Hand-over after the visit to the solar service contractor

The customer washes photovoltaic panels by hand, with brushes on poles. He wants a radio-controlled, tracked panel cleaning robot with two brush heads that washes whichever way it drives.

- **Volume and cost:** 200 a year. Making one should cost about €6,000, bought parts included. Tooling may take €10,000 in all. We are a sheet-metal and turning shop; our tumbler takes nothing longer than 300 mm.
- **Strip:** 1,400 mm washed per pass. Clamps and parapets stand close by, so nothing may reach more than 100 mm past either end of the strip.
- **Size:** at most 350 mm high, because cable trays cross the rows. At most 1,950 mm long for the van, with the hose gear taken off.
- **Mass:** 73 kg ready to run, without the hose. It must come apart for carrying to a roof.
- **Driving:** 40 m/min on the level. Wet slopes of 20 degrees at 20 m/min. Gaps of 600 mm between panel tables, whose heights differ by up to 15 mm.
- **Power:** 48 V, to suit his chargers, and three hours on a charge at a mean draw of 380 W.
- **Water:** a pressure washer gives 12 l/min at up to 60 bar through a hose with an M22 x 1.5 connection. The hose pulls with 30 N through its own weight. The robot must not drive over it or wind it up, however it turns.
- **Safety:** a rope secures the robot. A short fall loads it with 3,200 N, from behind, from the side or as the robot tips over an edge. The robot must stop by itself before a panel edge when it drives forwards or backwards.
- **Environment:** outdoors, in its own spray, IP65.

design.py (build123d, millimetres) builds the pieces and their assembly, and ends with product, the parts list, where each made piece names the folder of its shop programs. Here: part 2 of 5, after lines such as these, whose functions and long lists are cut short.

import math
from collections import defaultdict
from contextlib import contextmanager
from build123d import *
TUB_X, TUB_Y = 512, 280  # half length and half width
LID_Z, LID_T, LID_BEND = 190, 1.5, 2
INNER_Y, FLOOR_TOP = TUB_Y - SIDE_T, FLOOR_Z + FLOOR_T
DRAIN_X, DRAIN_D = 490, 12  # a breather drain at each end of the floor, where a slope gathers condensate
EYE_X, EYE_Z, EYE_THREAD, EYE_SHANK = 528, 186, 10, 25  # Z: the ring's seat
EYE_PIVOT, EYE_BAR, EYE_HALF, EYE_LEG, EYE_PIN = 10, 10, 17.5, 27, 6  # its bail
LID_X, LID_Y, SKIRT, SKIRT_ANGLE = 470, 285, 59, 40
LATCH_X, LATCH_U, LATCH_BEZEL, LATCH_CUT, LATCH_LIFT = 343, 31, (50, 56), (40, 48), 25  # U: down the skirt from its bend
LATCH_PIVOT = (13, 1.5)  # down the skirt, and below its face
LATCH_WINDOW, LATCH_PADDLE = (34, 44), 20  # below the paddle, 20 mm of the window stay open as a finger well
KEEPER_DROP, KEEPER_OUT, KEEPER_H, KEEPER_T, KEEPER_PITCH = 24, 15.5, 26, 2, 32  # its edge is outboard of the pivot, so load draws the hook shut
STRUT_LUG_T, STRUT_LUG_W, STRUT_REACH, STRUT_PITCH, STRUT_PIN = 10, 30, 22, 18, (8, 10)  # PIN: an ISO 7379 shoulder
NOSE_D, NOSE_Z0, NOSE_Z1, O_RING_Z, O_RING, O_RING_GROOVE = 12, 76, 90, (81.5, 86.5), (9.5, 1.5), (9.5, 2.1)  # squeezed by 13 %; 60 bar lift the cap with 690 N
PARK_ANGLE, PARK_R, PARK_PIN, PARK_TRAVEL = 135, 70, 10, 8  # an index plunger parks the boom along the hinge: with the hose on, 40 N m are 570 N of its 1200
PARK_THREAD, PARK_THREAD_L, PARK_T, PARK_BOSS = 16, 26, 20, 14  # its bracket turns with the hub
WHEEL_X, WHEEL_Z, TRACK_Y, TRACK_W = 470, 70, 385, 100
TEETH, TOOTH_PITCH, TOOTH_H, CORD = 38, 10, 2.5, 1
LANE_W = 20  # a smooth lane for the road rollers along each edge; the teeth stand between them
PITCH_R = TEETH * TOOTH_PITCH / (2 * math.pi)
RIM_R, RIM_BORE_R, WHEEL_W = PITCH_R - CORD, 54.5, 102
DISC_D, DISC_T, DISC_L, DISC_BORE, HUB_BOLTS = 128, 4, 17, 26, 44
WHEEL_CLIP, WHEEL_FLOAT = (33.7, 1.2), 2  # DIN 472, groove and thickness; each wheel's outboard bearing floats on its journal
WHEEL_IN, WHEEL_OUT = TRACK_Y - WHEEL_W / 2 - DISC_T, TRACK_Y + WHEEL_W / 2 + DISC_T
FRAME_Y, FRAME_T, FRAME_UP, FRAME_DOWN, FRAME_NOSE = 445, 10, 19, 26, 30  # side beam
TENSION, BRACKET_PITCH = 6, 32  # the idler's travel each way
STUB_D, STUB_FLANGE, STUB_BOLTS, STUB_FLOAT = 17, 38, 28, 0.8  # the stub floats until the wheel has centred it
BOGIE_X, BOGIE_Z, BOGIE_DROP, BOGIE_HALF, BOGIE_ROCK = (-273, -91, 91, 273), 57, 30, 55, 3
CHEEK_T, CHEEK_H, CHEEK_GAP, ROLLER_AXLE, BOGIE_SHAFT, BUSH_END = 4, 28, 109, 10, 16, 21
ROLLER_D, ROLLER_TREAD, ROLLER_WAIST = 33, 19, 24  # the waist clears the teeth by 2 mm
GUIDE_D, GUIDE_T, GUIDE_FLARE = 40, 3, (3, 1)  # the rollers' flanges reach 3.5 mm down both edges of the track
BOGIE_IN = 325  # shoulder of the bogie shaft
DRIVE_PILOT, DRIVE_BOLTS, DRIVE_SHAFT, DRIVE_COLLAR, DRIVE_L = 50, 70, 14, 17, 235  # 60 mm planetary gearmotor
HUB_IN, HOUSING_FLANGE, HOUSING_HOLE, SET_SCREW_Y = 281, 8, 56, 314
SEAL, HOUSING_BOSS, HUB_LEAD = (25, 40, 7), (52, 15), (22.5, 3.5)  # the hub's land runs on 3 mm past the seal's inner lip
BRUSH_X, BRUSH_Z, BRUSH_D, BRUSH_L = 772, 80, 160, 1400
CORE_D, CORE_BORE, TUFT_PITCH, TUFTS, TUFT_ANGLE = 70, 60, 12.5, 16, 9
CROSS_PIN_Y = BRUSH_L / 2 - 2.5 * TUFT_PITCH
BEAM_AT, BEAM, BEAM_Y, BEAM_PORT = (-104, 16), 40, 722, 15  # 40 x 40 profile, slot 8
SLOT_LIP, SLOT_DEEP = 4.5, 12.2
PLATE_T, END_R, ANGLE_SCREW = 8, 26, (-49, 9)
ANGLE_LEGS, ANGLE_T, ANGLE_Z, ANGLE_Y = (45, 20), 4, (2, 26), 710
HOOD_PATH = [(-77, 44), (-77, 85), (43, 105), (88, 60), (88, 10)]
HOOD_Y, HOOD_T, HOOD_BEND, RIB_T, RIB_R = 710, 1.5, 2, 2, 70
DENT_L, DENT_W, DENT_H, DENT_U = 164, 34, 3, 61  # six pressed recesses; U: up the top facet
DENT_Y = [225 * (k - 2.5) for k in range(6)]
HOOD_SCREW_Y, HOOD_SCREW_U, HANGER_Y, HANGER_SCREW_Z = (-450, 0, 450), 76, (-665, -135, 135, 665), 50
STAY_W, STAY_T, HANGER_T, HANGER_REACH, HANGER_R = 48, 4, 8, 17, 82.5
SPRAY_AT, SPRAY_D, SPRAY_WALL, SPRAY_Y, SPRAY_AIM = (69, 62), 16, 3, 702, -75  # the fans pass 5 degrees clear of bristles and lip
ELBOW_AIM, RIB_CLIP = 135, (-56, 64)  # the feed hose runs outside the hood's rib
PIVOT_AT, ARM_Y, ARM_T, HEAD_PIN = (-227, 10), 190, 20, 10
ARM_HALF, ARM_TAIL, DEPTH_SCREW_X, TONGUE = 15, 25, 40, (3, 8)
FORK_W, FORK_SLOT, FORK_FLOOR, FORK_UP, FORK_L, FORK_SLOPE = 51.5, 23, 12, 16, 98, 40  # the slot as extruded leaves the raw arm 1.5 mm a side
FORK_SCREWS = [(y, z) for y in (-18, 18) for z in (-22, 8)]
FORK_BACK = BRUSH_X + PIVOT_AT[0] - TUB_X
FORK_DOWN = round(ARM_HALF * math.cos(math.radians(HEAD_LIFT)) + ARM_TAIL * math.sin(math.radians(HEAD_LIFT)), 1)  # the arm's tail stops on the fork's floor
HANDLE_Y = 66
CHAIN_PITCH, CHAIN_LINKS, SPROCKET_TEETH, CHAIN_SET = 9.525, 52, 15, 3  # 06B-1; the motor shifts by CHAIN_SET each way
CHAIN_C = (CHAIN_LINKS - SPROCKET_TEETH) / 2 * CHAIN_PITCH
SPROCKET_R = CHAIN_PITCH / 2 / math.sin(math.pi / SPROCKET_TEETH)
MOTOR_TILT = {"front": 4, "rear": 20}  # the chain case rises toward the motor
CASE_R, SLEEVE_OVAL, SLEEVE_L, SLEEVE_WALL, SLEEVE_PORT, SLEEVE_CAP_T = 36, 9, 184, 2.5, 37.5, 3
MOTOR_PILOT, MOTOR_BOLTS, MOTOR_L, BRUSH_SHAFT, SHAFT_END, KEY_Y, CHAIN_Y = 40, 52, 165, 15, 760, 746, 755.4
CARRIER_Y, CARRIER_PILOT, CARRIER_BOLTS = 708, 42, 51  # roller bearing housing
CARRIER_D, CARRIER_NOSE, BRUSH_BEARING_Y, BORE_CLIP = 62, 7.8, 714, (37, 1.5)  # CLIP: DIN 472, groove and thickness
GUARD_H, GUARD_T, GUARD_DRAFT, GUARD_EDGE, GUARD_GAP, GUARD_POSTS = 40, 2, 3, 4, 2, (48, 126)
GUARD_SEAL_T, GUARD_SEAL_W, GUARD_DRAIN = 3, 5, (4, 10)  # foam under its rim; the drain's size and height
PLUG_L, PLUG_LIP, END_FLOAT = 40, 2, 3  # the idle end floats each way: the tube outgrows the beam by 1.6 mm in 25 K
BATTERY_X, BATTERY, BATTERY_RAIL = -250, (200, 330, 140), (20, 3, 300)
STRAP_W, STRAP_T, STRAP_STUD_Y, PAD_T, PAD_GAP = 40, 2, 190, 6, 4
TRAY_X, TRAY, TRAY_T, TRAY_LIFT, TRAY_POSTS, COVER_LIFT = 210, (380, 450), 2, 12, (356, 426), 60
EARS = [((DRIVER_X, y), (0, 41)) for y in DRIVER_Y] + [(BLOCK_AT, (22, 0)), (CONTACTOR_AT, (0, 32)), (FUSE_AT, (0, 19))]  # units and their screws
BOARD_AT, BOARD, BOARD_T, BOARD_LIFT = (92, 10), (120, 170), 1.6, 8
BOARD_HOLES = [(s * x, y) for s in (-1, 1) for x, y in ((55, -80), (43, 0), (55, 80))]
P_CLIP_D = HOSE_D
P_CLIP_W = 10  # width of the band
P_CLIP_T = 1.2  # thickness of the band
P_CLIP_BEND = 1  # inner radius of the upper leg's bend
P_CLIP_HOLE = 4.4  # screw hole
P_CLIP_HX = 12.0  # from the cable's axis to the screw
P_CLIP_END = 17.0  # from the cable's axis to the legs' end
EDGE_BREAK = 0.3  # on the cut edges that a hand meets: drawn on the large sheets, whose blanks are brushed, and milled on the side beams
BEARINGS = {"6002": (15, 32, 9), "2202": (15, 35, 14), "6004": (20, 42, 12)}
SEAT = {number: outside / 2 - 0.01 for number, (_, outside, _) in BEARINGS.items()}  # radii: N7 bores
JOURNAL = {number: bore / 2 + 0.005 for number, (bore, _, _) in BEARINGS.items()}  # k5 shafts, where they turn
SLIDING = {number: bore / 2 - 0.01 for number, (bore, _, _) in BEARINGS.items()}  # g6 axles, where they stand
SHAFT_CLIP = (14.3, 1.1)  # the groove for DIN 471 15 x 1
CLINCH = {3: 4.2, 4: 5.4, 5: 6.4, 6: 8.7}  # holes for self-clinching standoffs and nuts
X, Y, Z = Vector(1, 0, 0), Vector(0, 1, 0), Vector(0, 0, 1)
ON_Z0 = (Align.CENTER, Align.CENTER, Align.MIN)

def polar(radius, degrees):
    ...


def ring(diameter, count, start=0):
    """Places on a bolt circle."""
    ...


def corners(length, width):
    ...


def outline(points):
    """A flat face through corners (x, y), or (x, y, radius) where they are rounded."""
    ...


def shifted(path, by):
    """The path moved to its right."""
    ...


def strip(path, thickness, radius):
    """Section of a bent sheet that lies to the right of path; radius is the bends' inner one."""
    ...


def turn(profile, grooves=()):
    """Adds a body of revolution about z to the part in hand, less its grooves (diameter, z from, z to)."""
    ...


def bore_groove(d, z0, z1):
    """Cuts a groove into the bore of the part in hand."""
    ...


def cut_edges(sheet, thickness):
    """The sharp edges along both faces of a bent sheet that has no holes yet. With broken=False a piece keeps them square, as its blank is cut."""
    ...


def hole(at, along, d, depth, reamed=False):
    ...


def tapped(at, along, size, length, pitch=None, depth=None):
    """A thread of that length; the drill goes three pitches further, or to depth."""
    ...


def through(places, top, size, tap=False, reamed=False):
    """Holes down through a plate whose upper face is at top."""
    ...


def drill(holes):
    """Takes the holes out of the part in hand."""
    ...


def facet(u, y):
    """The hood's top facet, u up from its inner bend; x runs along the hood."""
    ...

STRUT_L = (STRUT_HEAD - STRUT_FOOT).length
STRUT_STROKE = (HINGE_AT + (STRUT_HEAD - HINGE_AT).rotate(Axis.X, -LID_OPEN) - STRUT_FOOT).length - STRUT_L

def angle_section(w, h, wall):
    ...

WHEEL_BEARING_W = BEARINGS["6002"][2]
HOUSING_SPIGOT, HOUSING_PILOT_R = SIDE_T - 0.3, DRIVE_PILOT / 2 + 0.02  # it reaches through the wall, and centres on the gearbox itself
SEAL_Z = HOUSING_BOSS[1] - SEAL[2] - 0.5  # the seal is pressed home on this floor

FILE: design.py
SHAFT_HOUSING = [(HOUSING_PILOT_R, -HOUSING_SPIGOT, 0.5), (HOUSING_HOLE / 2 - 0.15, -HOUSING_SPIGOT, 0.5), (HOUSING_HOLE / 2 - 0.15, 0), (41, 0, 0.3), (41, HOUSING_FLANGE, 0.5),
                 (HOUSING_BOSS[0] / 2, HOUSING_FLANGE), (HOUSING_BOSS[0] / 2, HOUSING_BOSS[1], 0.5), (SEAL[1] / 2, HOUSING_BOSS[1], 0.5), (SEAL[1] / 2, SEAL_Z), (17, SEAL_Z), (17, -1.5), (HOUSING_PILOT_R, -1.5)]
HOUSING_HOLES = through(ring(DRIVE_BOLTS, 4, 45), HOUSING_FLANGE, 5.5)


def make_shaft_housing():
    with BuildPart() as housing:
        turn(SHAFT_HOUSING)
        drill(HOUSING_HOLES)
    return housing.part


JOURNAL_END = WHEEL_OUT - DISC_T + WHEEL_FLOAT  # of stub and idler axle, outboard
STUB_SHOULDER = FRAME_Y + FRAME_T - JOURNAL_END
STUB_L = STUB_SHOULDER + WHEEL_BEARING_W + 2 * WHEEL_FLOAT
WHEEL_STUB = [(0, -STUB_L), (SLIDING["6002"], -STUB_L, 0.8), (SLIDING["6002"], -STUB_SHOULDER), (STUB_D / 2 - 0.02, -STUB_SHOULDER, 0.5), (STUB_D / 2 - 0.02, 0),
              (STUB_FLANGE / 2, 0, 0.3), (STUB_FLANGE / 2, 4, 0.3), (0, 4)]
STUB_HOLES = through(ring(STUB_BOLTS, 4, 45), 4, 5 + 2 * STUB_FLOAT)


def make_wheel_stub():
    with BuildPart() as stub:
        turn(WHEEL_STUB)
        drill(STUB_HOLES)
    return stub.part


AXLE_END, AXLE_SHOULDER, AXLE_THREAD = FRAME_Y + FRAME_T + 9 - TUB_Y, WHEEL_IN + DISC_T - TUB_Y, 10  # z = 0 is the tub's side
AXLE_COLLAR, AXLE_STEP, AXLE_CLIP_Z = 18, JOURNAL_END - TUB_Y, AXLE_SHOULDER + WHEEL_BEARING_W
IDLER_AXLE = [(0, 0.5), (5.99, 0.5, 0.5), (5.99, FRAME_T), (AXLE_COLLAR / 2, FRAME_T, 0.5), (AXLE_COLLAR / 2, AXLE_SHOULDER, 0.3), (SLIDING["6002"], AXLE_SHOULDER), (SLIDING["6002"], AXLE_STEP, 0.3),
              (5.99, AXLE_STEP), (5.99, AXLE_END, 1), (0, AXLE_END)]
AXLE_GROOVE = [(SHAFT_CLIP[0], AXLE_CLIP_Z, AXLE_CLIP_Z + SHAFT_CLIP[1])]  # the inboard bearing alone locates the idler
AXLE_HOLES = [tapped((-6, 0, z), X, 5, 12, depth=13) for z in (FRAME_T / 2, FRAME_Y + FRAME_T / 2 - TUB_Y)]


def make_idler_axle():
    with BuildPart() as axle:
        turn(IDLER_AXLE, AXLE_GROOVE)
        drill(AXLE_HOLES)
    return axle.part


def sleeve(outer, bore, length, edge=0.3):
    return [(bore / 2, 0, edge), (outer / 2, 0, edge), (outer / 2, length, edge), (bore / 2, length, edge)]


SPACER_D, SPACER_BORE = 20, 12.1
IDLER_SPACER = sleeve(SPACER_D, SPACER_BORE, FRAME_Y - JOURNAL_END, 0.2)  # the axle's nut clamps the beam against it, and no bearing


def make_idler_spacer():
    with BuildPart() as spacer:
        turn(IDLER_SPACER)
    return spacer.part


def tension_hole(x):
    return [hole((x - FRAME_NOSE, 0, FRAME_T / 2), X, 5.5, FRAME_NOSE - TENSION)]


BRACKET_HOLES = through([(0, s * BRACKET_PITCH / 2) for s in (-1, 1)], FRAME_T, 6, tap=True) + tension_hole(0)


def make_idler_bracket():
    with BuildPart() as bracket:
        with BuildSketch():
            add(outline([(-FRAME_NOSE, -25, 8), (22, -25, 8), (22, 25, 8), (-FRAME_NOSE, 25, 8)]))
            SlotCenterToCenter(2 * TENSION, 12.3, mode=Mode.SUBTRACT)
        extrude(amount=FRAME_T)
        drill(BRACKET_HOLES)
    return bracket.part


SIDE_BEAM_HOLES = (through([(x, BOGIE_Z - WHEEL_Z) for x in BOGIE_X], FRAME_T, 6.6) + through([(WHEEL_X, 0)], FRAME_T, STUB_D + 2 * STUB_FLOAT)
                   + through([(WHEEL_X + x, y) for x, y in ring(STUB_BOLTS, 4, 45)], FRAME_T, 5, tap=True) + tension_hole(-WHEEL_X))


def make_side_beam():
    """y = 0 is the height of the wheels' axes."""
    nose, tail, taper = -WHEEL_X - FRAME_NOSE, WHEEL_X + FRAME_UP + 1, (WHEEL_X - 90, WHEEL_X - 40)
    with BuildPart() as beam:
        with BuildSketch():
            add(outline([(nose, FRAME_UP, 10), (nose, -FRAME_UP, 10), (-taper[1], -FRAME_UP, 40), (-taper[0], -FRAME_DOWN, 40), (taper[0], -FRAME_DOWN, 40),
                         (taper[1], -FRAME_UP, 40), (tail, -FRAME_UP, FRAME_UP), (tail, FRAME_UP, FRAME_UP)]))
            with Locations((-WHEEL_X, 0)):
                SlotCenterToCenter(2 * TENSION, 12.3, mode=Mode.SUBTRACT)
        extrude(amount=FRAME_T)
        drill(SIDE_BEAM_HOLES)
    return beam.part


BOGIE_SHAFT_L = FRAME_Y - TUB_Y
BOGIE_SHAFT_PROFILE = [(0, 0), (12, 0, 0.5), (12, BOGIE_IN - TUB_Y, 0.5), (BOGIE_SHAFT / 2 - 0.08, BOGIE_IN - TUB_Y), (BOGIE_SHAFT / 2 - 0.08, BOGIE_SHAFT_L, 0.8), (0, BOGIE_SHAFT_L)]
BOGIE_SHAFT_HOLES = [tapped((0, 0, 0), Z, 8, 18), tapped((0, 0, BOGIE_SHAFT_L), -Z, 6, 13)]
TOMMY_HOLE = [hole((12, 0, 34), -X, 5, 25)]  # a bar holds the shaft while its screws are tightened


def make_bogie_shaft():
    with BuildPart() as shaft:
        turn(BOGIE_SHAFT_PROFILE)
        drill(BOGIE_SHAFT_HOLES + TOMMY_HOLE)
    return shaft.part


BUSH_Z0, BUSH_Z1 = BOGIE_IN + 0.3 - TRACK_Y, FRAME_Y - 0.3 - TRACK_Y  # z = 0 is the middle of the track
BOGIE_BUSH = [(BOGIE_SHAFT / 2, BUSH_Z0, 0.5), (BUSH_END / 2 - 0.05, BUSH_Z0, 0.5), (BUSH_END / 2 - 0.05, -CHEEK_GAP / 2), (12.5, -CHEEK_GAP / 2), (12.5, CHEEK_GAP / 2),
              (BUSH_END / 2 - 0.05, CHEEK_GAP / 2), (BUSH_END / 2 - 0.05, BUSH_Z1, 0.5), (BOGIE_SHAFT / 2, BUSH_Z1, 0.5)]


def make_bogie_bush():
    with BuildPart() as bush:
        turn(BOGIE_BUSH)
    return bush.part


def make_bogie_cheek():
    """The origin is the pivot."""
    tip, top, low, lug = BOGIE_HALF + CHEEK_H / 2 + 1, CHEEK_H / 2 - BOGIE_DROP, -CHEEK_H / 2 - BOGIE_DROP, 16
    with BuildPart() as cheek:
        with BuildSketch():
            add(outline([(-tip, low, 12), (tip, low, 12), (tip, top, 12), (lug, top, 3), (lug, lug, lug), (-lug, lug, lug), (-lug, top, 3), (-tip, top, 12)]))
            Circle(BUSH_END / 2 + 0.05, mode=Mode.SUBTRACT)
            with Locations((-BOGIE_HALF, -BOGIE_DROP), (BOGIE_HALF, -BOGIE_DROP)):
                Circle(2.75, mode=Mode.SUBTRACT)
        extrude(amount=CHEEK_T)
    return cheek.part


ROLLER_AXLE_PROFILE = [(0, 0), (ROLLER_AXLE / 2, 0, 0.5), (ROLLER_AXLE / 2, CHEEK_GAP, 0.5), (0, CHEEK_GAP)]
ROLLER_AXLE_HOLES = [tapped((0, 0, 0), Z, 5, 10), tapped((0, 0, CHEEK_GAP), -Z, 5, 10)]
ROLLER_L, ROLLER_BORE = CHEEK_GAP - 1, ROLLER_AXLE + 0.2
ROLLER_GUIDE = [(ROLLER_D / 2, GUIDE_T), (GUIDE_D / 2 - GUIDE_FLARE[0], GUIDE_T), (GUIDE_D / 2, GUIDE_T - GUIDE_FLARE[1])]  # a flange's inner face
ROAD_ROLLER = [(ROLLER_BORE / 2, 0), (GUIDE_D / 2, 0), *ROLLER_GUIDE[::-1], *((r, ROLLER_L - z) for r, z in ROLLER_GUIDE), (GUIDE_D / 2, ROLLER_L, 0.5), (ROLLER_BORE / 2, ROLLER_L, 0.3)]
ROLLER_RELIEF = [(ROLLER_WAIST, GUIDE_T + ROLLER_TREAD, ROLLER_L - GUIDE_T - ROLLER_TREAD)]


def make_roller_axle():
    with BuildPart() as axle:
        turn(ROLLER_AXLE_PROFILE)
        drill(ROLLER_AXLE_HOLES)
    return axle.part


def make_road_roller():
    with BuildPart() as roller:
        turn(ROAD_ROLLER, ROLLER_RELIEF)
    return roller.part


# ---------------------------------------------------------------- heads
FORK_BOTTOM = -FORK_DOWN - FORK_FLOOR
FORK_SECTION = [(-FORK_W / 2, FORK_BOTTOM, 1), (FORK_W / 2, FORK_BOTTOM, 1), (FORK_W / 2, FORK_UP, 1), (FORK_SLOT / 2, FORK_UP, 1), (FORK_SLOT / 2, -FORK_DOWN),
                (-FORK_SLOT / 2, -FORK_DOWN), (-FORK_SLOT / 2, FORK_UP, 1), (-FORK_W / 2, FORK_UP, 1)]
FORK_HOLES = [tapped((-FORK_BACK, y, z), X, 6, 15) for y, z in FORK_SCREWS] + [hole((0, -FORK_W / 2, 0), Y, HEAD_PIN + 0.1, FORK_W + 1, reamed=True)]
FORK_TOE = FORK_L - FORK_BACK
FORK_SHOULDER = FORK_TOE - (FORK_UP - FORK_BOTTOM) * math.tan(math.radians(FORK_SLOPE))


def make_head_fork():
    """The origin is the head's pivot."""
    with BuildPart() as fork:
        with BuildSketch(Plane.YZ.offset(-FORK_BACK)):
            add(outline(FORK_SECTION))
        extrude(amount=FORK_L)
        with BuildSketch(Plane.XZ):
            add(outline([(FORK_TOE, FORK_BOTTOM), (FORK_TOE, FORK_UP), (FORK_SHOULDER, FORK_UP)]))
        extrude(amount=FORK_W, both=True, mode=Mode.SUBTRACT)
        drill(FORK_HOLES)
    return fork.part


ARM_END, ARM_RISE = BEAM_AT[0] - BEAM / 2 - PIVOT_AT[0], BEAM_AT[1] - PIVOT_AT[1]
ARM_OUTLINE = [(-ARM_TAIL, -ARM_HALF), (5, -ARM_HALF, 20), (60, -10, 20), (ARM_END, ARM_RISE - 18), (ARM_END, ARM_RISE - TONGUE[1] / 2), (ARM_END + TONGUE[0], ARM_RISE - TONGUE[1] / 2),
               (ARM_END + TONGUE[0], ARM_RISE + TONGUE[1] / 2), (ARM_END, ARM_RISE + TONGUE[1] / 2), (ARM_END, ARM_RISE + 18), (60, ARM_HALF, 20), (-ARM_TAIL, ARM_HALF, 12)]
ARM_HOLES = (through([(0, 0)], ARM_T, HEAD_PIN + 0.1, reamed=True) + [tapped((DEPTH_SCREW_X, ARM_HALF, ARM_T / 2), -Y, 8, 2 * ARM_HALF - 2, depth=2 * ARM_HALF),
             tapped((ARM_END + TONGUE[0], ARM_RISE, ARM_T / 2), -X, 6, 23)])


def make_head_arm():
    """The origin is the pivot; the tongue at its end lies in the beam's slot."""
    with BuildPart() as arm:
        with BuildSketch():
            add(outline(ARM_OUTLINE))
        extrude(amount=ARM_T)
        drill(ARM_HOLES)
    return arm.part


def beam_section():
    half = [(4.1, 0), (4.1, SLOT_LIP), (10, SLOT_LIP), (10, SLOT_DEEP - 3.5), (6.5, SLOT_DEEP)]  # half a slot: across, and depth
    slot = [(BEAM / 2 - depth, -w, 0.5) for w, depth in half] + [(BEAM / 2 - depth, w, 0.5) for w, depth in half[::-1]] + [(BEAM / 2, BEAM / 2, 3)]
    with BuildSketch() as section:
        add(outline([(x * c - y * s, x * s + y * c, r) for c, s in ((1, 0), (0, 1), (-1, 0), (0, -1)) for x, y, r in slot]))
        Circle(3.4, mode=Mode.SUBTRACT)
        with Locations(*corners(2 * BEAM_PORT, 2 * BEAM_PORT)):
            Circle(2.1, mode=Mode.SUBTRACT)
    return section.sketch.face()


BEAM_SCREWS = [((0, 0), 8), ((-BEAM_PORT, BEAM_PORT), 5), ((BEAM_PORT, BEAM_PORT), 5)]  # into each end: place and thread
BEAM_HOLES = ([tapped((x, y, s * BEAM_Y), -Z * s, d, 16) for (x, y), d in BEAM_SCREWS for s in (-1, 1)]
              + [hole((BEAM / 2, 0, s * ARM_Y), -X, d, depth) for s in (-1, 1) for d, depth in ((11, SLOT_LIP + 1), (6.6, BEAM - SLOT_LIP))])


def make_head_beam():
    with BuildPart() as beam:
        extrude(Plane.XY.offset(-BEAM_Y) * beam_section(), 2 * BEAM_Y)
        drill(BEAM_HOLES)
    return beam.part


END_SCREWS = [((BEAM_AT[0] + x, BEAM_AT[1] + z), d) for (x, z), d in BEAM_SCREWS]
CLEAR = {3: 3.4, 4: 4.5, 5: 5.5, 6: 6.6, 8: 9}
END_PLATE_HOLES = [h for at, d in END_SCREWS + [((0, 0), 8), (ANGLE_SCREW, 6)] for h in through([at], PLATE_T, CLEAR[d])]


def make_end_plate():
    (x, z), half = BEAM_AT, BEAM / 2 + 3
    with BuildPart() as plate:
        with BuildSketch():
            add(outline([(x - half, z - half, 5), (x + half, z - half, 40), (END_R, -END_R - 7, END_R - 2), (END_R, END_R - 4, END_R - 2), (x + half, z + half, 40), (x - half, z + half, 5)]))
        extrude(amount=PLATE_T)
        drill(END_PLATE_HOLES)
    return plate.part


CORNER_HOLES = [hole((ANGLE_SCREW[0] - BEAM_AT[0] - BEAM / 2, 0, ANGLE_SCREW[1]), Y, CLINCH[6], ANGLE_T + 1), hole((0, BEAM_Y - ANGLE_Y, BEAM_AT[1]), X, 6.6, ANGLE_T + 1)]


def make_corner_angle():
    with BuildPart() as corner:
        with BuildSketch(Plane.XY.offset(ANGLE_Z[0])):
            add(angle_section(*ANGLE_LEGS, ANGLE_T))
        extrude(amount=ANGLE_Z[1] - ANGLE_Z[0])
        drill(CORNER_HOLES)
    return corner.part


CASE_C = CHAIN_C + SLEEVE_OVAL  # the chain case's own axes: x from the roller to the motor, z outward
MOTOR_SCREWS = [(CHAIN_C + x, y) for x, y in ring(MOTOR_BOLTS, 4, 45)]
SLEEVE_SCREWS = [(s * SLEEVE_PORT, 0) for s in (-1, 1)]
CARRIER_SCREWS = ring(CARRIER_BOLTS, 3, 60)
MOTOR_SLOT, SHAFT_SLOT, PILOT_POCKET = 6, 20, (MOTOR_PILOT + 0.2, 3.3)  # widths; the pocket's width and depth


def chain_plate_holes(end):
    holes = through(CARRIER_SCREWS + [(CHAIN_C + x, y) for x, y in SLEEVE_SCREWS], PLATE_T, 4.5)
    for (x, z), d in END_SCREWS:
        at = Vector(-x, z).rotate(Axis.Z, -MOTOR_TILT[end])
        holes += through([(at.X, at.Y)], PLATE_T, CLEAR[d])
    return holes + through([(u, 0) for u in GUARD_POSTS], PLATE_T, 4, tap=True)


def chain_plate(end):
    with BuildPart() as plate:
        with BuildSketch():
            SlotCenterPoint((CASE_C / 2, 0), (0, 0), 2 * CASE_R)
            Circle(CARRIER_PILOT / 2 + 0.05, mode=Mode.SUBTRACT)
            with Locations((CHAIN_C, 0)):
                SlotCenterToCenter(2 * CHAIN_SET, SHAFT_SLOT, mode=Mode.SUBTRACT)
            with Locations(*MOTOR_SCREWS):
                SlotCenterToCenter(2 * CHAIN_SET, MOTOR_SLOT, mode=Mode.SUBTRACT)
        extrude(amount=PLATE_T)
        with BuildSketch(), Locations((CHAIN_C, 0)):  # guides the motor's pilot while the chain is tensioned
            SlotCenterToCenter(2 * CHAIN_SET, PILOT_POCKET[0])
        extrude(amount=PILOT_POCKET[1], mode=Mode.SUBTRACT)
        drill(chain_plate_holes(end))
    return plate.part


def make_front_chain_plate():
    return chain_plate("front")


def make_rear_chain_plate():
    return chain_plate("rear")


def guard_form(wall, base=0):
    """The guard's inside, grown by wall, from z = base."""
    with BuildPart() as form:
        with BuildSketch(Plane.XY.offset(base)):
            SlotCenterPoint((CASE_C / 2, 0), (0, 0), 2 * (CASE_R - GUARD_T + wall - base * math.tan(math.radians(GUARD_DRAFT))))
        extrude(amount=GUARD_H + wall - base, taper=GUARD_DRAFT)
        fillet(form.edges().group_by(Axis.Z)[-1], GUARD_EDGE + wall)
    return form.part


GUARD_HOLES = [*(hole((u, 0, GUARD_H + GUARD_T), -Z, 4.5, GUARD_T + 1) for u in GUARD_POSTS), hole((0, -CASE_R, GUARD_DRAIN[1]), Y, GUARD_DRAIN[0], GUARD_T + 2)]


def make_chain_guard():
    with BuildPart() as guard:
        add(guard_form(GUARD_T, base=GUARD_GAP))
        add(guard_form(0, base=-1), mode=Mode.SUBTRACT)
        drill(GUARD_HOLES)
    return guard.part


def make_guard_gasket():
    with BuildPart() as gasket:
        with BuildSketch():
            SlotCenterPoint((CASE_C / 2, 0), (0, 0), 2 * CASE_R)
            SlotCenterPoint((CASE_C / 2 + 1, 0), (0, 0), 2 * (CASE_R - GUARD_SEAL_W), mode=Mode.SUBTRACT)  # narrower round the sleeve's screw
        extrude(amount=GUARD_SEAL_T)
    return gasket.part


def sleeve_section():
    with BuildSketch() as section:
        SlotCenterToCenter(2 * SLEEVE_OVAL, 2 * CASE_R)
        SlotCenterToCenter(2 * SLEEVE_OVAL, 2 * (CASE_R - SLEEVE_WALL), mode=Mode.SUBTRACT)
        with PolarLocations(SLEEVE_PORT, 2):
            Circle(4.2)
            Rectangle(6, 3, align=(Align.MIN, Align.CENTER))
            Circle(1.65, mode=Mode.SUBTRACT)
    return section.sketch.face()


SLEEVE_HOLES = [tapped((x, y, z), way, 4, 12) for x, y in SLEEVE_SCREWS for z, way in ((0, -Z), (-SLEEVE_L, Z))]


def make_motor_sleeve():
    with BuildPart() as sleeve_:
        extrude(sleeve_section(), -SLEEVE_L)
        drill(SLEEVE_HOLES)
    return sleeve_.part


def make_sleeve_cap():
    with BuildPart() as cap:
        with BuildSketch():
            SlotCenterToCenter(2 * SLEEVE_OVAL, 2 * CASE_R)
            Circle(6.15, mode=Mode.SUBTRACT)  # M12 gland
            with Locations(*SLEEVE_SCREWS):
                Circle(2.25, mode=Mode.SUBTRACT)
        extrude(amount=SLEEVE_CAP_T)
    return cap.part


CARRIER_L, BRUSH_BEARING_Z, BRUSH_BEARING_W = BEAM_Y - CARRIER_Y, BRUSH_BEARING_Y - BEAM_Y, BEARINGS["2202"][2]
BEARING_CARRIER = [(SEAT["2202"], -CARRIER_L, 0.5), (CARRIER_D / 2, -CARRIER_L, 1), (CARRIER_D / 2, 0, 0.3), (CARRIER_PILOT / 2 - 0.05, 0), (CARRIER_PILOT / 2 - 0.05, CARRIER_NOSE, 0.5),
                   (15, CARRIER_NOSE), (15, BRUSH_BEARING_Z + BRUSH_BEARING_W), (SEAT["2202"], BRUSH_BEARING_Z + BRUSH_BEARING_W)]
CARRIER_GROOVE = (BORE_CLIP[0], BRUSH_BEARING_Z - BORE_CLIP[1] - 0.1, BRUSH_BEARING_Z)
CARRIER_HOLES = [tapped((x, y, 0), -Z, 4, CARRIER_L, depth=CARRIER_L + 1) for x, y in CARRIER_SCREWS]


def make_bearing_carrier():
    with BuildPart() as carrier:
        turn(BEARING_CARRIER)
        bore_groove(*CARRIER_GROOVE)
        drill(CARRIER_HOLES)
    return carrier.part


PLUG_OUTSIDE = [(CORE_BORE / 2 - 0.05, -PLUG_L, 1.5), (CORE_BORE / 2 - 0.05, 0), (CORE_D / 2, 0), (CORE_D / 2, PLUG_LIP, 0.5)]  # z = 0 is the end of the roller's tube
DRIVE_PLUG = [(10, -PLUG_L, 0.5), *PLUG_OUTSIDE, (10, PLUG_LIP, 0.5)]
PLUG_POCKET, PLUG_SEAT = BRUSH_BEARING_W + 2 * END_FLOAT + 1, PLUG_LIP - BRUSH_BEARING_W
IDLE_PLUG = [(0, -PLUG_L), *PLUG_OUTSIDE, (SEAT["2202"], PLUG_LIP, 0.5), (SEAT["2202"], PLUG_SEAT), (14, PLUG_SEAT), (14, PLUG_LIP - PLUG_POCKET), (0, PLUG_LIP - PLUG_POCKET)]
PIN_Z = CROSS_PIN_Y - BRUSH_L / 2
PLUG_HOLES = [hole((CORE_BORE / 2, 0, PIN_Z), -X, 6, CORE_BORE + 1)]


def make_drive_plug():
    with BuildPart() as plug:
        turn(DRIVE_PLUG)
        drill(PLUG_HOLES)
    return plug.part


def make_idle_plug():
    with BuildPart() as plug:
        turn(IDLE_PLUG)
        drill(PLUG_HOLES)
    return plug.part


ROLLER_SHOULDER = BRUSH_BEARING_Y - BRUSH_L / 2
ROLLER_CLIP_Z = ROLLER_SHOULDER + BRUSH_BEARING_W
ROLLER_SHAFT = [(0, -PLUG_L), (9.98, -PLUG_L, 1), (9.98, ROLLER_SHOULDER, 0.3), (JOURNAL["2202"], ROLLER_SHOULDER), (JOURNAL["2202"], ROLLER_CLIP_Z + 3),
                (BRUSH_SHAFT / 2 - 0.01, ROLLER_CLIP_Z + 4), (BRUSH_SHAFT / 2 - 0.01, SHAFT_END - BRUSH_L / 2, 0.8), (0, SHAFT_END - BRUSH_L / 2)]
ROLLER_GROOVE = [(SHAFT_CLIP[0], ROLLER_CLIP_Z, ROLLER_CLIP_Z + SHAFT_CLIP[1])]  # the drive end locates the roller
ROLLER_SHAFT_HOLES = [hole((10, 0, PIN_Z), -X, 6, 21)]
KEY_W, KEY_L, KEY_DEPTH = 5, 20, 3  # DIN 6885 A


def keyseat(radius, z):
    """Cuts the seat of a key into the shaft in hand, on its +x side."""
    extrude(Plane((radius - KEY_DEPTH, 0, z), x_dir=Z, z_dir=X) * outline([(x, y, KEY_W / 2) for x, y in ((-KEY_L / 2, -KEY_W / 2), (KEY_L / 2, -KEY_W / 2), (KEY_L / 2, KEY_W / 2), (-KEY_L / 2, KEY_W / 2))]),
            KEY_W, mode=Mode.SUBTRACT)


def make_roller_shaft():
    with BuildPart() as shaft:
        turn(ROLLER_SHAFT, ROLLER_GROOVE)
        keyseat(BRUSH_SHAFT / 2, KEY_Y - BRUSH_L / 2)
        drill(ROLLER_SHAFT_HOLES)
    return shaft.part


STUB_REACH = BEAM_Y - BRUSH_L / 2 - PLUG_LIP - END_FLOAT
STUB_TIP = STUB_REACH + BRUSH_BEARING_W + 2 * END_FLOAT
ROLLER_STUB = [(0, 0), (10.5, 0, 0.3), (10.5, STUB_REACH, 0.3), (7.49, STUB_REACH), (7.49, STUB_TIP, 0.8), (0, STUB_TIP)]
ROLLER_STUB_HOLES = [tapped((0, 0, 0), Z, 8, 14)]


def make_roller_stub():
    with BuildPart() as stub:
        turn(ROLLER_STUB)
        drill(ROLLER_STUB_HOLES)
    return stub.part


def make_hood(broken=True):
    with BuildPart() as hood:
        with BuildSketch(Plane.XZ):
            add(strip(HOOD_PATH, HOOD_T, HOOD_BEND))
        extrude(amount=HOOD_Y, both=True)
        if broken:
            chamfer(cut_edges(hood.part, HOOD_T), EDGE_BREAK)
        for depth, mode in ((HOOD_T, Mode.ADD), (0, Mode.SUBTRACT)):  # the recesses: their underside, then their face
            for y in DENT_Y:
                with BuildSketch(facet(DENT_U, y).offset(-depth)):
                    SlotOverall(DENT_L + 2 * DENT_H, DENT_W + 2 * DENT_H)
                with BuildSketch(facet(DENT_U, y).offset(-depth - DENT_H)):
                    SlotOverall(DENT_L, DENT_W)
                loft(ruled=True, mode=mode)
        drill([hole(facet(HOOD_SCREW_U, y).origin, -facet(0, 0).z_dir, 5.5, HOOD_T + 1) for y in HOOD_SCREW_Y])
        drill([hole((HOOD_PATH[-1][0], y, HANGER_SCREW_Z), -X, 4.5, HOOD_T + 1) for y in HANGER_Y])
    return hood.part


HOOD_INSIDE = shifted(HOOD_PATH, HOOD_T)


def hood_rib(holes):
    with BuildPart() as rib:
        with BuildSketch():
            add(outline([HOOD_INSIDE[0], *((*p, HOOD_BEND + 0.5) for p in HOOD_INSIDE[1:4]), HOOD_INSIDE[4], (0, HOOD_INSIDE[4][1]), (0, HOOD_INSIDE[0][1])]))
            Circle(RIB_R, mode=Mode.SUBTRACT)
        extrude(amount=RIB_T)
        if holes:
            drill(holes)
    return rib.part


FEED_RIB_HOLES = through([SPRAY_AT], RIB_T, SPRAY_D) + through([RIB_CLIP], RIB_T, CLINCH[4])


def make_hood_rib():
    return hood_rib([])


def make_feed_rib():
    return hood_rib(FEED_RIB_HOLES)


BEAM_TOP = BEAM_AT[1] + BEAM / 2
STAY_TIP = facet(HOOD_SCREW_U + 12, 0).offset(-HOOD_T).origin
STAY_PATH = [(BEAM_AT[0] - 12, BEAM_TOP + STAY_T), (HOOD_INSIDE[0][0], BEAM_TOP + STAY_T), HOOD_INSIDE[1], (STAY_TIP.X, STAY_TIP.Z)]
STAY_HOLES = [hole(facet(HOOD_SCREW_U, 0).offset(-HOOD_T).origin, -facet(0, 0).z_dir, CLINCH[5], STAY_T + 1)]


def make_hood_stay():
    with BuildPart() as stay:
        with BuildSketch(Plane.XZ):
            add(strip(STAY_PATH, STAY_T, STAY_T))
        extrude(amount=STAY_W / 2, both=True)
        drill(STAY_HOLES + [hole((BEAM_AT[0], 0, BEAM_TOP), Z, 6.6, STAY_T + 1)])
    return stay.part

UP_FACET = (Vector(*HOOD_INSIDE[2]) - Vector(*HOOD_INSIDE[3])).normalized()  # the hood's outer, sloping facet
HANGER_END = Vector(*SPRAY_AT) + UP_FACET * HANGER_REACH
HANGER_HOLES = [*through([SPRAY_AT], HANGER_T, SPRAY_D + 0.2), tapped((HOOD_INSIDE[-1][0], HANGER_SCREW_Z, HANGER_T / 2), -X, 4, 8),
                tapped(HANGER_END + Z * HANGER_T / 2, -UP_FACET, 4, 10, depth=12)]


def make_pipe_hanger():
    bend, foot = Vector(*HOOD_INSIDE[3]), HANGER_SCREW_Z - 7
    outer = bend + UP_FACET * (HANGER_END - bend).dot(UP_FACET)
    inner = outer + Z.cross(UP_FACET) * 24
    with BuildPart() as hanger:
        with BuildSketch():
            add(outline([(outer.X, outer.Y), (bend.X, bend.Y, 4), (bend.X, foot), (inner.X, foot), (inner.X, inner.Y)]))
            Circle(HANGER_R, mode=Mode.SUBTRACT)
        extrude(amount=HANGER_T)
        drill(HANGER_HOLES)
    return hanger.part


SPRAY_HOLES = [tapped((0, 0, s * SPRAY_Y), -Z * s, 12, 10, 1.5) for s in (-1, 1)] + [tapped((SPRAY_D / 2, 0, y), -X, 6, 5, depth=6.5) for y in DENT_Y]


def make_spray_pipe():
    with BuildPart() as pipe:
        with BuildSketch():
            Circle(SPRAY_D / 2)
            Circle(SPRAY_D / 2 - SPRAY_WALL, mode=Mode.SUBTRACT)
        extrude(amount=SPRAY_Y, both=True)
        drill(SPRAY_HOLES)
    return pipe.part


# ---------------------------------------------------------------- battery bay and electronics
STRAP_Y, STRAP_TOP = BATTERY[1] / 2 + 0.5 + STRAP_T, BATTERY[2] + PAD_GAP + STRAP_T


def make_battery_strap():
    half = [(STRAP_Y, STRAP_TOP), (STRAP_Y, STRAP_T), (STRAP_STUD_Y + 14, STRAP_T)]
    with BuildPart() as strap:
        with BuildSketch(Plane.YZ):
            add(strip([(-y, z) for y, z in half[::-1]] + half, STRAP_T, STRAP_T))
        extrude(amount=STRAP_W / 2, both=True)
        drill(through([(0, s * STRAP_STUD_Y) for s in (-1, 1)], STRAP_T, 7.5))
    return strap.part


def make_battery_pad():
    with BuildPart() as pad:
        with BuildSketch():
            RectangleRounded(STRAP_W - 4, BATTERY[1] - 40, 3)
        extrude(amount=PAD_T)
    return pad.part


UNIT_SCREWS = [(x + s * dx, y + s * dy) for (x, y), (dx, dy) in EARS for s in (-1, 1)]
BOARD_POSTS = [(BOARD_AT[0] + x, BOARD_AT[1] + y) for x, y in BOARD_HOLES]
TRAY_HOLES = through([(x - TRAY_X, y) for x, y in UNIT_SCREWS], TRAY_T, CLINCH[4]) + through([(x - TRAY_X, y) for x, y in BOARD_POSTS], TRAY_T, CLINCH[3])


def tray_sketch():
    with BuildSketch() as sheet:
        RectangleRounded(*TRAY, 8)
        with Locations(*corners(*TRAY_POSTS)):
            Circle(2.25, mode=Mode.SUBTRACT)
    return sheet.sketch


def make_electronics_tray():
    with BuildPart() as tray:
        extrude(tray_sketch(), TRAY_T)
        drill(TRAY_HOLES)
    return tray.part


COVER_T = 2


def make_splash_cover():
    with BuildPart() as cover:
        extrude(tray_sketch(), COVER_T)
    return cover.part


def make_control_board():
    with BuildPart() as board:
        Box(*BOARD, BOARD_T, align=ON_Z0)
        drill(through(BOARD_HOLES, BOARD_T, 3.2))
    return board.part


# ---------------------------------------------------------------- bought parts, to their sizes
def turned(profile, hexagon=None):
    """A round part; hexagon is (across flats, z from, z to), cut from its largest diameter."""
    with BuildPart() as part:
        turn(profile)
        if hexagon:
            with BuildSketch(Plane.XY.offset(hexagon[1])):
                Circle(hexagon[0])
                RegularPolygon(hexagon[0] / 2, 6, major_radius=False, mode=Mode.SUBTRACT)
            extrude(amount=hexagon[2] - hexagon[1], mode=Mode.SUBTRACT)
    return part.part


def make_screw(standard, d, length):
    tip = [(0, -length), (d / 2, -length, d / 10), (d / 2, 0)]
    if standard == "ISO4017":
        flats, high = {5: (8, 3.5), 8: (13, 5.3)}[d]
        return turned([*tip, (flats * 0.577, 0), (flats * 0.577, high, 0.6), (0, high)], (flats, 0, high))
    cap, key = {3: (5.5, 2.5), 4: (7, 3), 5: (8.5, 4), 6: (10, 5), 8: (13, 6)}[d]
    dome, low = {3: 5.7, 4: 7.6, 5: 9.5, 6: 10.5, 8: 14}[d], {3: 2, 4: 2.5, 5: 3, 6: 4, 8: 5}[d]
    head, top, key = {"ISO4762": ([(cap / 2, 0), (cap / 2, d, d / 12), (0, d)], d, key), "ISO4026": ([(0, 0)], 0, d / 2),
                      "ISO7380": ([(dome / 2, 0), (dome / 2, 0.08 * d), (0.42 * dome, 0.3 * d), (0.62 * low, 0.55 * d), (0, 0.55 * d)], 0.55 * d, low)}[standard]
    with BuildPart() as screw:
        turn(tip + head)
        with BuildSketch(Plane.XY.offset(top)):
            RegularPolygon(key / 2, 6, major_radius=False)
        extrude(amount=-0.4 * d, mode=Mode.SUBTRACT)
    return screw.part


def make_nut(d, flats, high):
    return turned([(d / 2, 0), (flats * 0.577, 0, flats / 16), (flats * 0.577, high, flats / 16), (d / 2, high)], (flats, 0, high))


def make_lock_nut(d):
    flats, metal, high = {5: (8, 4.7, 6.2), 6: (10, 5.2, 7), 10: (16, 8.4, 11.4)}[d]
    return turned([(d / 2, 0), (flats * 0.577, 0, flats / 16), (flats * 0.577, metal, flats / 16), (flats * 0.47, metal), (flats * 0.4, high), (d / 2, high)], (flats, 0, metal))


def make_ring(outer, bore, high):
    return turned([(bore / 2, 0), (outer / 2, 0), (outer / 2, high), (bore / 2, high)])


def make_pin(d, length):
    return turned([(0, 0), (d / 2, 0, 0.5), (d / 2, length, 0.5), (0, length)])


def make_bearing(number, outer):
    d, big, width = BEARINGS[number]
    parting = d + 0.32 * (big - d)
    return turned(sleeve(big, parting + 0.6, width) if outer else sleeve(parting, d, width))


def make_pillar(d, flats, length, stud=0):
    """Hexagon standoff on z = 0, tapped through, or with a stud below and a thread above."""
    below = [(0, length - 2 * d), (0, -stud), (d / 2, -stud, 0.3), (d / 2, 0)] if stud else [(d / 2, 0)]
    return turned([*below, (flats * 0.577, 0), (flats * 0.577, length), (d / 2, length), *[(d / 2, length - 2 * d)] * bool(stud)], (flats, 0, length))


def make_o_ring():
    with BuildPart() as seal:
        Torus(sum(O_RING) / 2, O_RING[1] / 2)
    return seal.part


def make_circlip(outer, bore, thickness, gap):
    with BuildPart() as clip:
        add(make_ring(outer, bore, thickness))
        Box(gap, outer, 2 * thickness + 1, align=(Align.CENTER, Align.MAX, Align.CENTER), mode=Mode.SUBTRACT)
    return clip.part


def make_shaft_seal():
    """Its back, with the second lip, is at z = 0; the open side, with the sprung lip, faces the water."""
    shaft, seat, width = SEAL[0] / 2, SEAL[1] / 2, SEAL[2]
    lips = [(shaft + 1, 6), (shaft - 0.3, 5.2), (shaft - 0.3, 4.9), (shaft + 1, 2.5), (shaft + 1, 1.4), (shaft - 0.1, 0.7), (shaft - 0.1, 0.3), (shaft + 1, 0)]
    return turned([(seat, 0, 0.5), (seat, width), (seat - 1.8, width), (seat - 1.8, 1.8), (shaft + 2.8, 1.8), (shaft + 2.8, 6), *lips])


def make_key():
    with BuildPart() as key:
        with BuildSketch():
            SlotOverall(KEY_L, KEY_W)
        extrude(amount=KEY_W)
    return key.part


def make_clinch_nut(d):
    body, high = {4: (7.9, 2), 5: (8.7, 2), 6: (11, 4)}[d]
    return turned([(d / 2, -0.9), (CLINCH[d] / 2, -0.9), (CLINCH[d] / 2, 0), (body / 2, 0), (body / 2, high), (d / 2, high)])


def make_hose_clip():
    r, b = P_CLIP_D / 2 + P_CLIP_T / 2, P_CLIP_BEND + P_CLIP_T / 2  # to the middle of the band: the loop, the upper leg's bend
    zl, zu = r + P_CLIP_T / 2, 1.5 * P_CLIP_T + 0.2
    fall = math.asin((zl - zu - b) / (r + b))
    xb = (r + b) * math.cos(fall)
    deg = math.degrees(fall)
    with BuildPart() as band:
        with BuildLine(Plane.XZ) as path:
            Line((P_CLIP_END, P_CLIP_T / 2), (0, P_CLIP_T / 2))
            CenterArc((0, zl), r, -90, -270 - deg)
            CenterArc((xb, zu + b), b, 180 - deg, 90 + deg)
            Line((xb, zu), (P_CLIP_END, zu))
        with BuildSketch(Plane(origin=(P_CLIP_END, 0, P_CLIP_T / 2), x_dir=(0, 1, 0), z_dir=(-1, 0, 0))):
            Rectangle(P_CLIP_W, P_CLIP_T)
        sweep(path=path.line)
        with Locations((P_CLIP_HX, 0)):
            Cylinder(P_CLIP_HOLE / 2, 10, mode=Mode.SUBTRACT)
        fillet(band.edges().filter_by(Axis.Z).group_by(Axis.X)[-1], 0.4 * P_CLIP_W)  # the legs' rounded ends
    return band.part


def make_slot_nut(d):
    """z = 0 bears under the lips of the slot, which runs along x."""
    half = [(3.9, 1.2), (3.9, 0), (6.75, 0), (6.75, -4), (4.35, -6.4)]
    with BuildPart() as nut:
        with BuildSketch(Plane.YZ.offset(-8)):
            add(outline(half + [(-y, z) for y, z in half[::-1]]))
        extrude(amount=22)
        Cylinder(d / 2, 20, mode=Mode.SUBTRACT)
    return nut.part


CLEVIS_L, CLEVIS_HOLE, CLIP_HANG, CLEVIS_NECK, CLEVIS_GRIP = 60, 55.5, 26, 26, 44


def make_head_pin():
    with BuildPart() as pin:
        turn([(0, -CLEVIS_L), (HEAD_PIN / 2, -CLEVIS_L, 1), (HEAD_PIN / 2, 0), (9, 0), (9, 4, 1), (4, 4), (4, CLEVIS_NECK), (0, CLEVIS_NECK)])
        with Locations((0, 0, CLEVIS_NECK)):
            Cylinder(5, CLEVIS_GRIP, rotation=(0, 90, 0))  # T-handle
        drill([hole((-HEAD_PIN / 2, 0, -CLEVIS_HOLE), X, 3.2, HEAD_PIN)])
    return pin.part


def make_r_clip():
    """Its straight leg lies on the x axis; the other one grips the pin, which runs along z."""
    wire, loop, bend, rise = 2.5, 6, 5, 7.5
    grip = (HEAD_PIN + wire) / 2
    waist = math.sqrt((grip + bend) ** 2 - rise ** 2)
    back = -waist - math.sqrt((bend + loop) ** 2 - (rise - loop) ** 2)
    before, behind, eye = Vector(-waist, rise), Vector(waist, rise), Vector(back, loop)
    with BuildPart() as clip:
        with BuildLine() as path:
            run = Line((16, 0), (back, 0))
            for end in (eye + (before - eye).normalized() * loop, before.normalized() * grip, behind.normalized() * grip, behind + Vector(*polar(bend, -40))):
                run = TangentArc(run @ 1, end, tangent=run % 1)
        with BuildSketch(Plane.YZ.offset(16)):
            Circle(wire / 2)
        sweep(path=path.line)
    return clip.part


EYE_BUSH, EYE_GRIP = 15, 17  # what the collar turns on


def make_rope_eye_bolt():
    """With its bush and thrust washer; z = 0 is its seat."""
    head = EYE_GRIP + 1.5
    return turned([(0, -EYE_SHANK), (EYE_THREAD / 2, -EYE_SHANK, 1), (EYE_THREAD / 2, 0), (15, 0), (15, 2), (EYE_BUSH / 2, 2), (EYE_BUSH / 2, EYE_GRIP), (12, EYE_GRIP), (12, head),
                   (9.2, head), (9.2, head + 6.4, 0.6), (0, head + 6.4)], (16, head, head + 6.4))


def make_rope_eye_collar():
    """Laid down, the bail rests on its flange."""
    bore, flange = EYE_BUSH / 2 + 0.1, EYE_PIVOT - EYE_BAR / 2
    with BuildPart() as collar:
        turn([(bore, 2.05), (22, 2.05), (22, flange), (12, flange), (12, EYE_GRIP - 0.1), (bore, EYE_GRIP - 0.1)])
        add([Solid.make_cylinder(EYE_PIN / 2, EYE_HALF - 6, Plane((0, s * 11, EYE_PIVOT), z_dir=Y * s)) for s in (-1, 1)])
    return collar.part


def make_rope_eye():
    """The bail; it swings about y."""
    with BuildPart() as eye:
        with BuildLine() as path:
            Line((0, -EYE_HALF), (EYE_LEG, -EYE_HALF))
            CenterArc((EYE_LEG, 0), EYE_HALF, -90, 180)
            Line((EYE_LEG, EYE_HALF), (0, EYE_HALF))
        with BuildSketch(Plane((0, -EYE_HALF, 0), z_dir=X)):
            Circle(EYE_BAR / 2 - 0.05)
        sweep(path=path.line)
        with Locations(*[Location((0, s * EYE_HALF, 0), (90, 0, 0)) for s in (-1, 1)]):
            Cylinder(EYE_BAR / 2, EYE_BAR + 0.4)
            Cylinder(EYE_PIN / 2 + 0.05, EYE_BAR + 1, mode=Mode.SUBTRACT)
    return eye.part


STRUT_NECK, STRUT_MOUTH, STRUT_EYE = 20, STRUT_L - 30, (9, STRUT_PIN[1] - 0.3)  # the eye's radius and width


def strut_half(profile, eye_z):
    """A turned part with an eye across it."""
    with BuildPart() as half:
        turn(profile)
        with Locations(Location((0, 0, eye_z), (0, 90, 0))):
            Cylinder(*STRUT_EYE)
            Cylinder(STRUT_PIN[0] / 2 + 0.05, STRUT_PIN[1], mode=Mode.SUBTRACT)
    return half.part


def make_stay_tube():
    """The sleeve at its mouth holds the catch."""
    return strut_half([(0, 6), (4.5, 6), (4.5, STRUT_NECK), (8, STRUT_NECK, 1), (8, STRUT_MOUTH - 30), (11, STRUT_MOUTH - 30, 1), (11, STRUT_MOUTH, 1), (5.05, STRUT_MOUTH),
                       (5.05, STRUT_MOUTH - 5), (6.5, STRUT_MOUTH - 5), (6.5, STRUT_NECK + 4), (0, STRUT_NECK + 4)], 0)


def make_stay_rod():
    guide = STRUT_MOUTH - 5 - STRUT_STROKE
    return strut_half([(0, STRUT_NECK + 10), (6.4, STRUT_NECK + 10), (6.4, guide), (5, guide), (5, STRUT_L - STRUT_NECK), (4.5, STRUT_L - STRUT_NECK), (4.5, STRUT_L - 6), (0, STRUT_L - 6)], STRUT_L)


def make_shoulder_screw():
    """z = 0 is the end of its shoulder."""
    d, length = STRUT_PIN
    with BuildPart() as screw:
        turn([(0, -11), (3, -11, 0.6), (3, -2.6), (2.3, -2.6), (2.3, 0), (d / 2, 0, 0.2), (d / 2, length), (6.5, length), (6.5, length + 5.5, 0.5), (0, length + 5.5)])
        with BuildSketch(Plane.XY.offset(length + 5.5)):
            RegularPolygon(2, 6, major_radius=False)
        extrude(amount=-3.3, mode=Mode.SUBTRACT)
    return screw.part


PLUNGER_HEX = 8


def make_plunger_body():
    bore = PARK_PIN / 2 + 0.03
    return turned([(bore, -PARK_THREAD_L), (PARK_THREAD / 2, -PARK_THREAD_L, 0.8), (PARK_THREAD / 2, 0), (11, 0), (11, PLUNGER_HEX), (bore, PLUNGER_HEX)], (19, 0, PLUNGER_HEX))


def make_plunger_pin():
    """With the pin out."""
    tip, knob = -PARK_THREAD_L - PARK_TRAVEL, PLUNGER_HEX
    return turned([(0, tip), (PARK_PIN / 2, tip, 0.8), (PARK_PIN / 2, knob), (9.5, knob), (9.5, knob + 14), (15.5, knob + 20), (15.5, knob + 29, 5), (0, knob + 29)])


def make_breather_drain():
    """Its head stands on the floor, and lets the water in through slots at the floor's level."""
    with BuildPart() as drain:
        add(turned([(3, -10), (DRAIN_D / 2, -10), (DRAIN_D / 2, 0), (9.8, 0), (9.8, 6, 0.6), (0, 6), (0, 3), (3, 3)], (17, 0, 6)))
        Box(4, 20, 3, align=ON_Z0, mode=Mode.SUBTRACT)
    return drain.part


def make_track():
    """T10 belt with two toothless lanes and a soft, cross-grooved tread; the wheels turn about z at x = -WHEEL_X and WHEEL_X."""
    run, wrap = 2 * WHEEL_X, math.pi * PITCH_R

    def along(s, radius):
        way, s = (1, s) if s < run + wrap else (-1, s - run - wrap)
        x, y = polar(radius, 90 - math.degrees(max(s - run, 0) / PITCH_R))
        return Vector(min(s, run) - WHEEL_X + x, y, -TRACK_W / 2 * way) * way

    count, edges = round(2 * (run + wrap) / TOOTH_PITCH), []
    tooth = [(-2.83, RIM_R + 0.5), (-1.74, RIM_R - TOOTH_H), (1.74, RIM_R - TOOTH_H), (2.83, RIM_R + 0.5)]  # 5.3 wide at its root
    for k in range(0, count, 2):  # a tread bar, and the groove behind it
        a, b, c = (along(k * TOOTH_PITCH + u, WHEEL_Z) for u in (0, 8.5, 17))
        edges.append(Edge.make_line(a, c) if ((a + c) / 2 - b).length < 0.02 else Edge.make_three_point_arc(a, b, c))
        groove = [c, along(k * TOOTH_PITCH + 18.5, WHEEL_Z - 2), along((k + 2) % count * TOOTH_PITCH, WHEEL_Z)]
        edges += [Edge.make_line(p, q) for p, q in zip(groove, groove[1:])]
    teeth = [Face(Wire.make_polygon([along((k + 0.5) * TOOTH_PITCH + u, r) + Z * LANE_W for u, r in tooth])) for k in range(count)]
    with BuildPart() as track:
        add(Solid.extrude(Face(Wire(edges)), Z * TRACK_W))
        with BuildSketch():
            SlotCenterToCenter(run, 2 * RIM_R)
        extrude(amount=TRACK_W, both=True, mode=Mode.SUBTRACT)
        add([Solid.extrude(face, Z * (TRACK_W - 2 * LANE_W)) for face in teeth])
    return track.part


DRIVE_LEADS = {"motor": 172, "brake": 215}  # from the flange


def make_track_motor():
    """Gearbox, brushless motor and brake behind the flange at z = 0; the leads leave toward -x."""
    with BuildPart() as motor:
        for z0, z1, square in ((0, 10, True), (10, 72, False), (72, 190, True), (190, DRIVE_L, False)):
            with BuildSketch(Plane.XY.offset(-z1)):
                RectangleRounded(60, 60, 4) if square else Circle(29)
            extrude(amount=z1 - z0)
        Cylinder(DRIVE_PILOT / 2, 3, align=ON_Z0)
        with Locations(*[Location((-31, 0, -z), (0, 90, 0)) for z in DRIVE_LEADS.values()]):
            Cylinder(7, 10)
        drill([hole((x, y, 0), -Z, 5, 10) for x, y in ring(DRIVE_BOLTS, 4, 45)] + [hole((0, 0, 3), -Z, DRIVE_COLLAR + 0.1, 23)])
    return motor.part


def make_brush_motor():
    with BuildPart() as motor:
        turn([(0, 3), (MOTOR_PILOT / 2, 3, 0.3), (MOTOR_PILOT / 2, 0), (30, 0), (30, -62), (28.5, -62), (28.5, -MOTOR_L + 20), (27, -MOTOR_L + 20), (27, -MOTOR_L, 2), (0, -MOTOR_L)])
        drill([hole((x, y, 0), -Z, 5, 10) for x, y in ring(MOTOR_BOLTS, 4, 45)] + [hole((0, 0, 3), -Z, BRUSH_SHAFT + 0.1, 23)])
    return motor.part


def make_motor_shaft(d, length, key_at, collar=0):
    root = [(collar / 2, -20), (collar / 2, HUB_IN - INNER_Y), (d / 2, HUB_IN - INNER_Y)] if collar else [(d / 2, -20)]
    with BuildPart() as shaft:
        turn([(0, -20), *root, (d / 2, length, 0.6), (0, length)])
        keyseat(d / 2, key_at)
    return shaft.part


SPROCKET_HUB, SPROCKET_SET = 22.35, 12.5


def make_sprocket():
    """The teeth's middle is z = 0, the hub points to +z, the keyway to +x."""
    step = 360 / SPROCKET_TEETH
    gap = [(24.8, -0.44), (SPROCKET_R - 1.4, -0.37), (SPROCKET_R - 3.7, -0.17), (SPROCKET_R - 3.7, 0.17), (SPROCKET_R - 1.4, 0.37), (24.8, 0.44)]  # radius, and share of a pitch
    with BuildPart() as sprocket:
        with BuildSketch():
            add(outline([polar(r, (k + share) * step) for k in range(SPROCKET_TEETH) for r, share in gap]))
        extrude(amount=2.65, both=True)
        Cylinder(17, SPROCKET_HUB, align=ON_Z0)
        Cylinder(BRUSH_SHAFT / 2, 60, mode=Mode.SUBTRACT)
        Box(9.8, KEY_W, 60, align=(Align.MIN, Align.CENTER, Align.CENTER), mode=Mode.SUBTRACT)
        drill([hole((17, 0, SPROCKET_SET), -X, 5, 10)])
    return sprocket.part


def make_chain():
    """06B-1 round sprockets at x = 0 and x = CHAIN_C; a roller lies on top of the first."""
    run, half = CHAIN_C / CHAIN_PITCH, CHAIN_LINKS // 2
    upper = [Vector(min(k, run) * CHAIN_PITCH, 0) + Vector(*polar(SPROCKET_R, 90 - max(k - run, 0) * 360 / SPROCKET_TEETH)) for k in range(half)]
    pins = upper + [Vector(CHAIN_C, 0) - p for p in upper]
    with BuildPart() as chain:
        for first, z0, z1 in ((0, 2.9, 4.2), (1, 4.4, 5.4)):  # inner and outer plates
            links = [Location((a + b) / 2, (0, 0, math.degrees(math.atan2(b.Y - a.Y, b.X - a.X)))) for a, b in zip(pins, pins[1:] + pins[:1])][first::2]
            with BuildSketch(Plane.XY.offset(z0), Plane.XY.offset(-z1)):
                with Locations(*links):
                    SlotCenterToCenter(CHAIN_PITCH, 8.26)
            extrude(amount=z1 - z0)
        with Locations(*pins):
            Cylinder(3.175, 5.8)
            Cylinder(1.64, 13.5)
    return chain.part


def make_brush():
    """Nylon tufts in a plastic tube, along z. Ring stands by ring, each turned on by a tuft's width: the rows wind outward, and leave no bare band."""
    root, tip, count, pitch, width = CORE_D / 2 + 1, BRUSH_D / 2, round(BRUSH_L / TUFT_PITCH), 360 / TUFTS, TUFT_PITCH - 0.1
    star = outline([polar(r, k * pitch + a) for k in range(TUFTS) for r, a in ((root, 0), (tip, (pitch - TUFT_ANGLE) / 2), (tip, (pitch + TUFT_ANGLE) / 2))])
    tufts = Solid.extrude(Plane.XY.offset(-width / 2) * Face(star.outer_wire(), [Wire.make_circle(CORE_D / 2)]), Z * width)
    pinned = tufts.cut(Solid.make_cylinder(3.3, BRUSH_D, Plane.YZ.offset(-tip))).solid()
    with BuildPart() as core:
        Cylinder(CORE_D / 2, BRUSH_L)
        Cylinder(CORE_BORE / 2, BRUSH_L, mode=Mode.SUBTRACT)
        drill([hole((CORE_D / 2, 0, s * CROSS_PIN_Y), -X, 6, CORE_D + 1) for s in (-1, 1)])
    rings = []
    for k in range(count):
        z = (k - (count - 1) / 2) * TUFT_PITCH
        past_pin = round((abs(z) - CROSS_PIN_Y) / TUFT_PITCH)
        rings.append((tufts if past_pin else pinned).moved(Location((0, 0, z), (0, 0, past_pin * TUFT_ANGLE))))
    return Part(Compound([core.part.solid(), *rings]).wrapped)


def make_head_handle():
    """Its feet stand on z = 0 with their screws at x = 0; the grip is toward -x."""
    with BuildPart() as handle:
        with BuildLine(Plane.XY.offset(10)) as path:
            FilletPolyline((-14, -HANDLE_Y), (-34, -HANDLE_Y), (-62, -HANDLE_Y + 22), (-62, HANDLE_Y - 22), (-34, HANDLE_Y), (-14, HANDLE_Y), radius=18)
        with BuildSketch(Plane((-14, -HANDLE_Y, 10), z_dir=-X)):
            Circle(8)
        sweep(path=path.line)
        with BuildSketch():
            with Locations((-4, -HANDLE_Y), (-4, HANDLE_Y)):
                RectangleRounded(30, 20, 4)
        extrude(amount=19)
        drill([hole((0, s * HANDLE_Y, 19), -Z, d, depth) for s in (-1, 1) for d, depth in ((6.6, 20), (11, 10))])
    return handle.part


def barbs(width, half):
    """Adds the two barbs that snap behind the lid's sheet to the part in hand."""
    for s in (-1, 1):
        barb = outline([(s * (width / 2 - 1), -LID_T), (s * (width / 2 + 0.7), -LID_T), (s * width / 2, -5.5), (s * (width / 2 - 1), -5.5)])
        extrude(Plane.XZ * barb, half, both=True)


def make_latch_frame():
    """z = 0 lies on the skirt, y runs up it."""
    pivot = (LATCH_U - LATCH_PIVOT[0], -LATCH_PIVOT[1])
    with BuildPart() as frame:
        with BuildSketch():
            RectangleRounded(*LATCH_BEZEL, 2)
        extrude(amount=2)
        with BuildSketch():
            RectangleRounded(*LATCH_CUT, 1)
        extrude(amount=-5.5)
        barbs(LATCH_CUT[0], 8)
        Box(*LATCH_WINDOW, 20, mode=Mode.SUBTRACT)
        drill([hole((-19, *pivot), X, 4.1, 38)])
    return frame.part


def make_latch_lever():
    """The origin is its pivot, z is upright and y points to the tub; the hook reaches under the keeper."""
    with BuildPart() as lever:
        Cylinder(3.5, 33.4, rotation=(0, 90, 0))
        Cylinder(2, 37.6, rotation=(0, 90, 0))
        with BuildSketch(Plane.YZ.rotated((SKIRT_ANGLE, 0, 0))):  # the paddle, undercut at its free edge for a fingertip
            add(outline([(0, 0.5), (0, 3.5), (-LATCH_PADDLE, 3.5), (-LATCH_PADDLE, 2), (4 - LATCH_PADDLE, 0.5)]))
        extrude(amount=16.7, both=True)
        with BuildSketch(Plane.YZ):
            add(outline([(-2, 0), (2.5, 0), (-3, -9), (-3, -KEEPER_DROP), (5, -KEEPER_DROP), (5, -KEEPER_DROP - 2), (-3, -KEEPER_DROP - 4), (-7, -KEEPER_DROP - 4), (-7, -5)]))
        extrude(amount=7, both=True)
    return lever.part


def make_gland():
    return turned([(3.5, -10), (6, -10), (6, 0), (8.6, 0), (8.6, 4), (6, 4), (6, 5.5), (8, 5.5), (8, 20, 3), (3.5, 20)], (15, 0, 4))
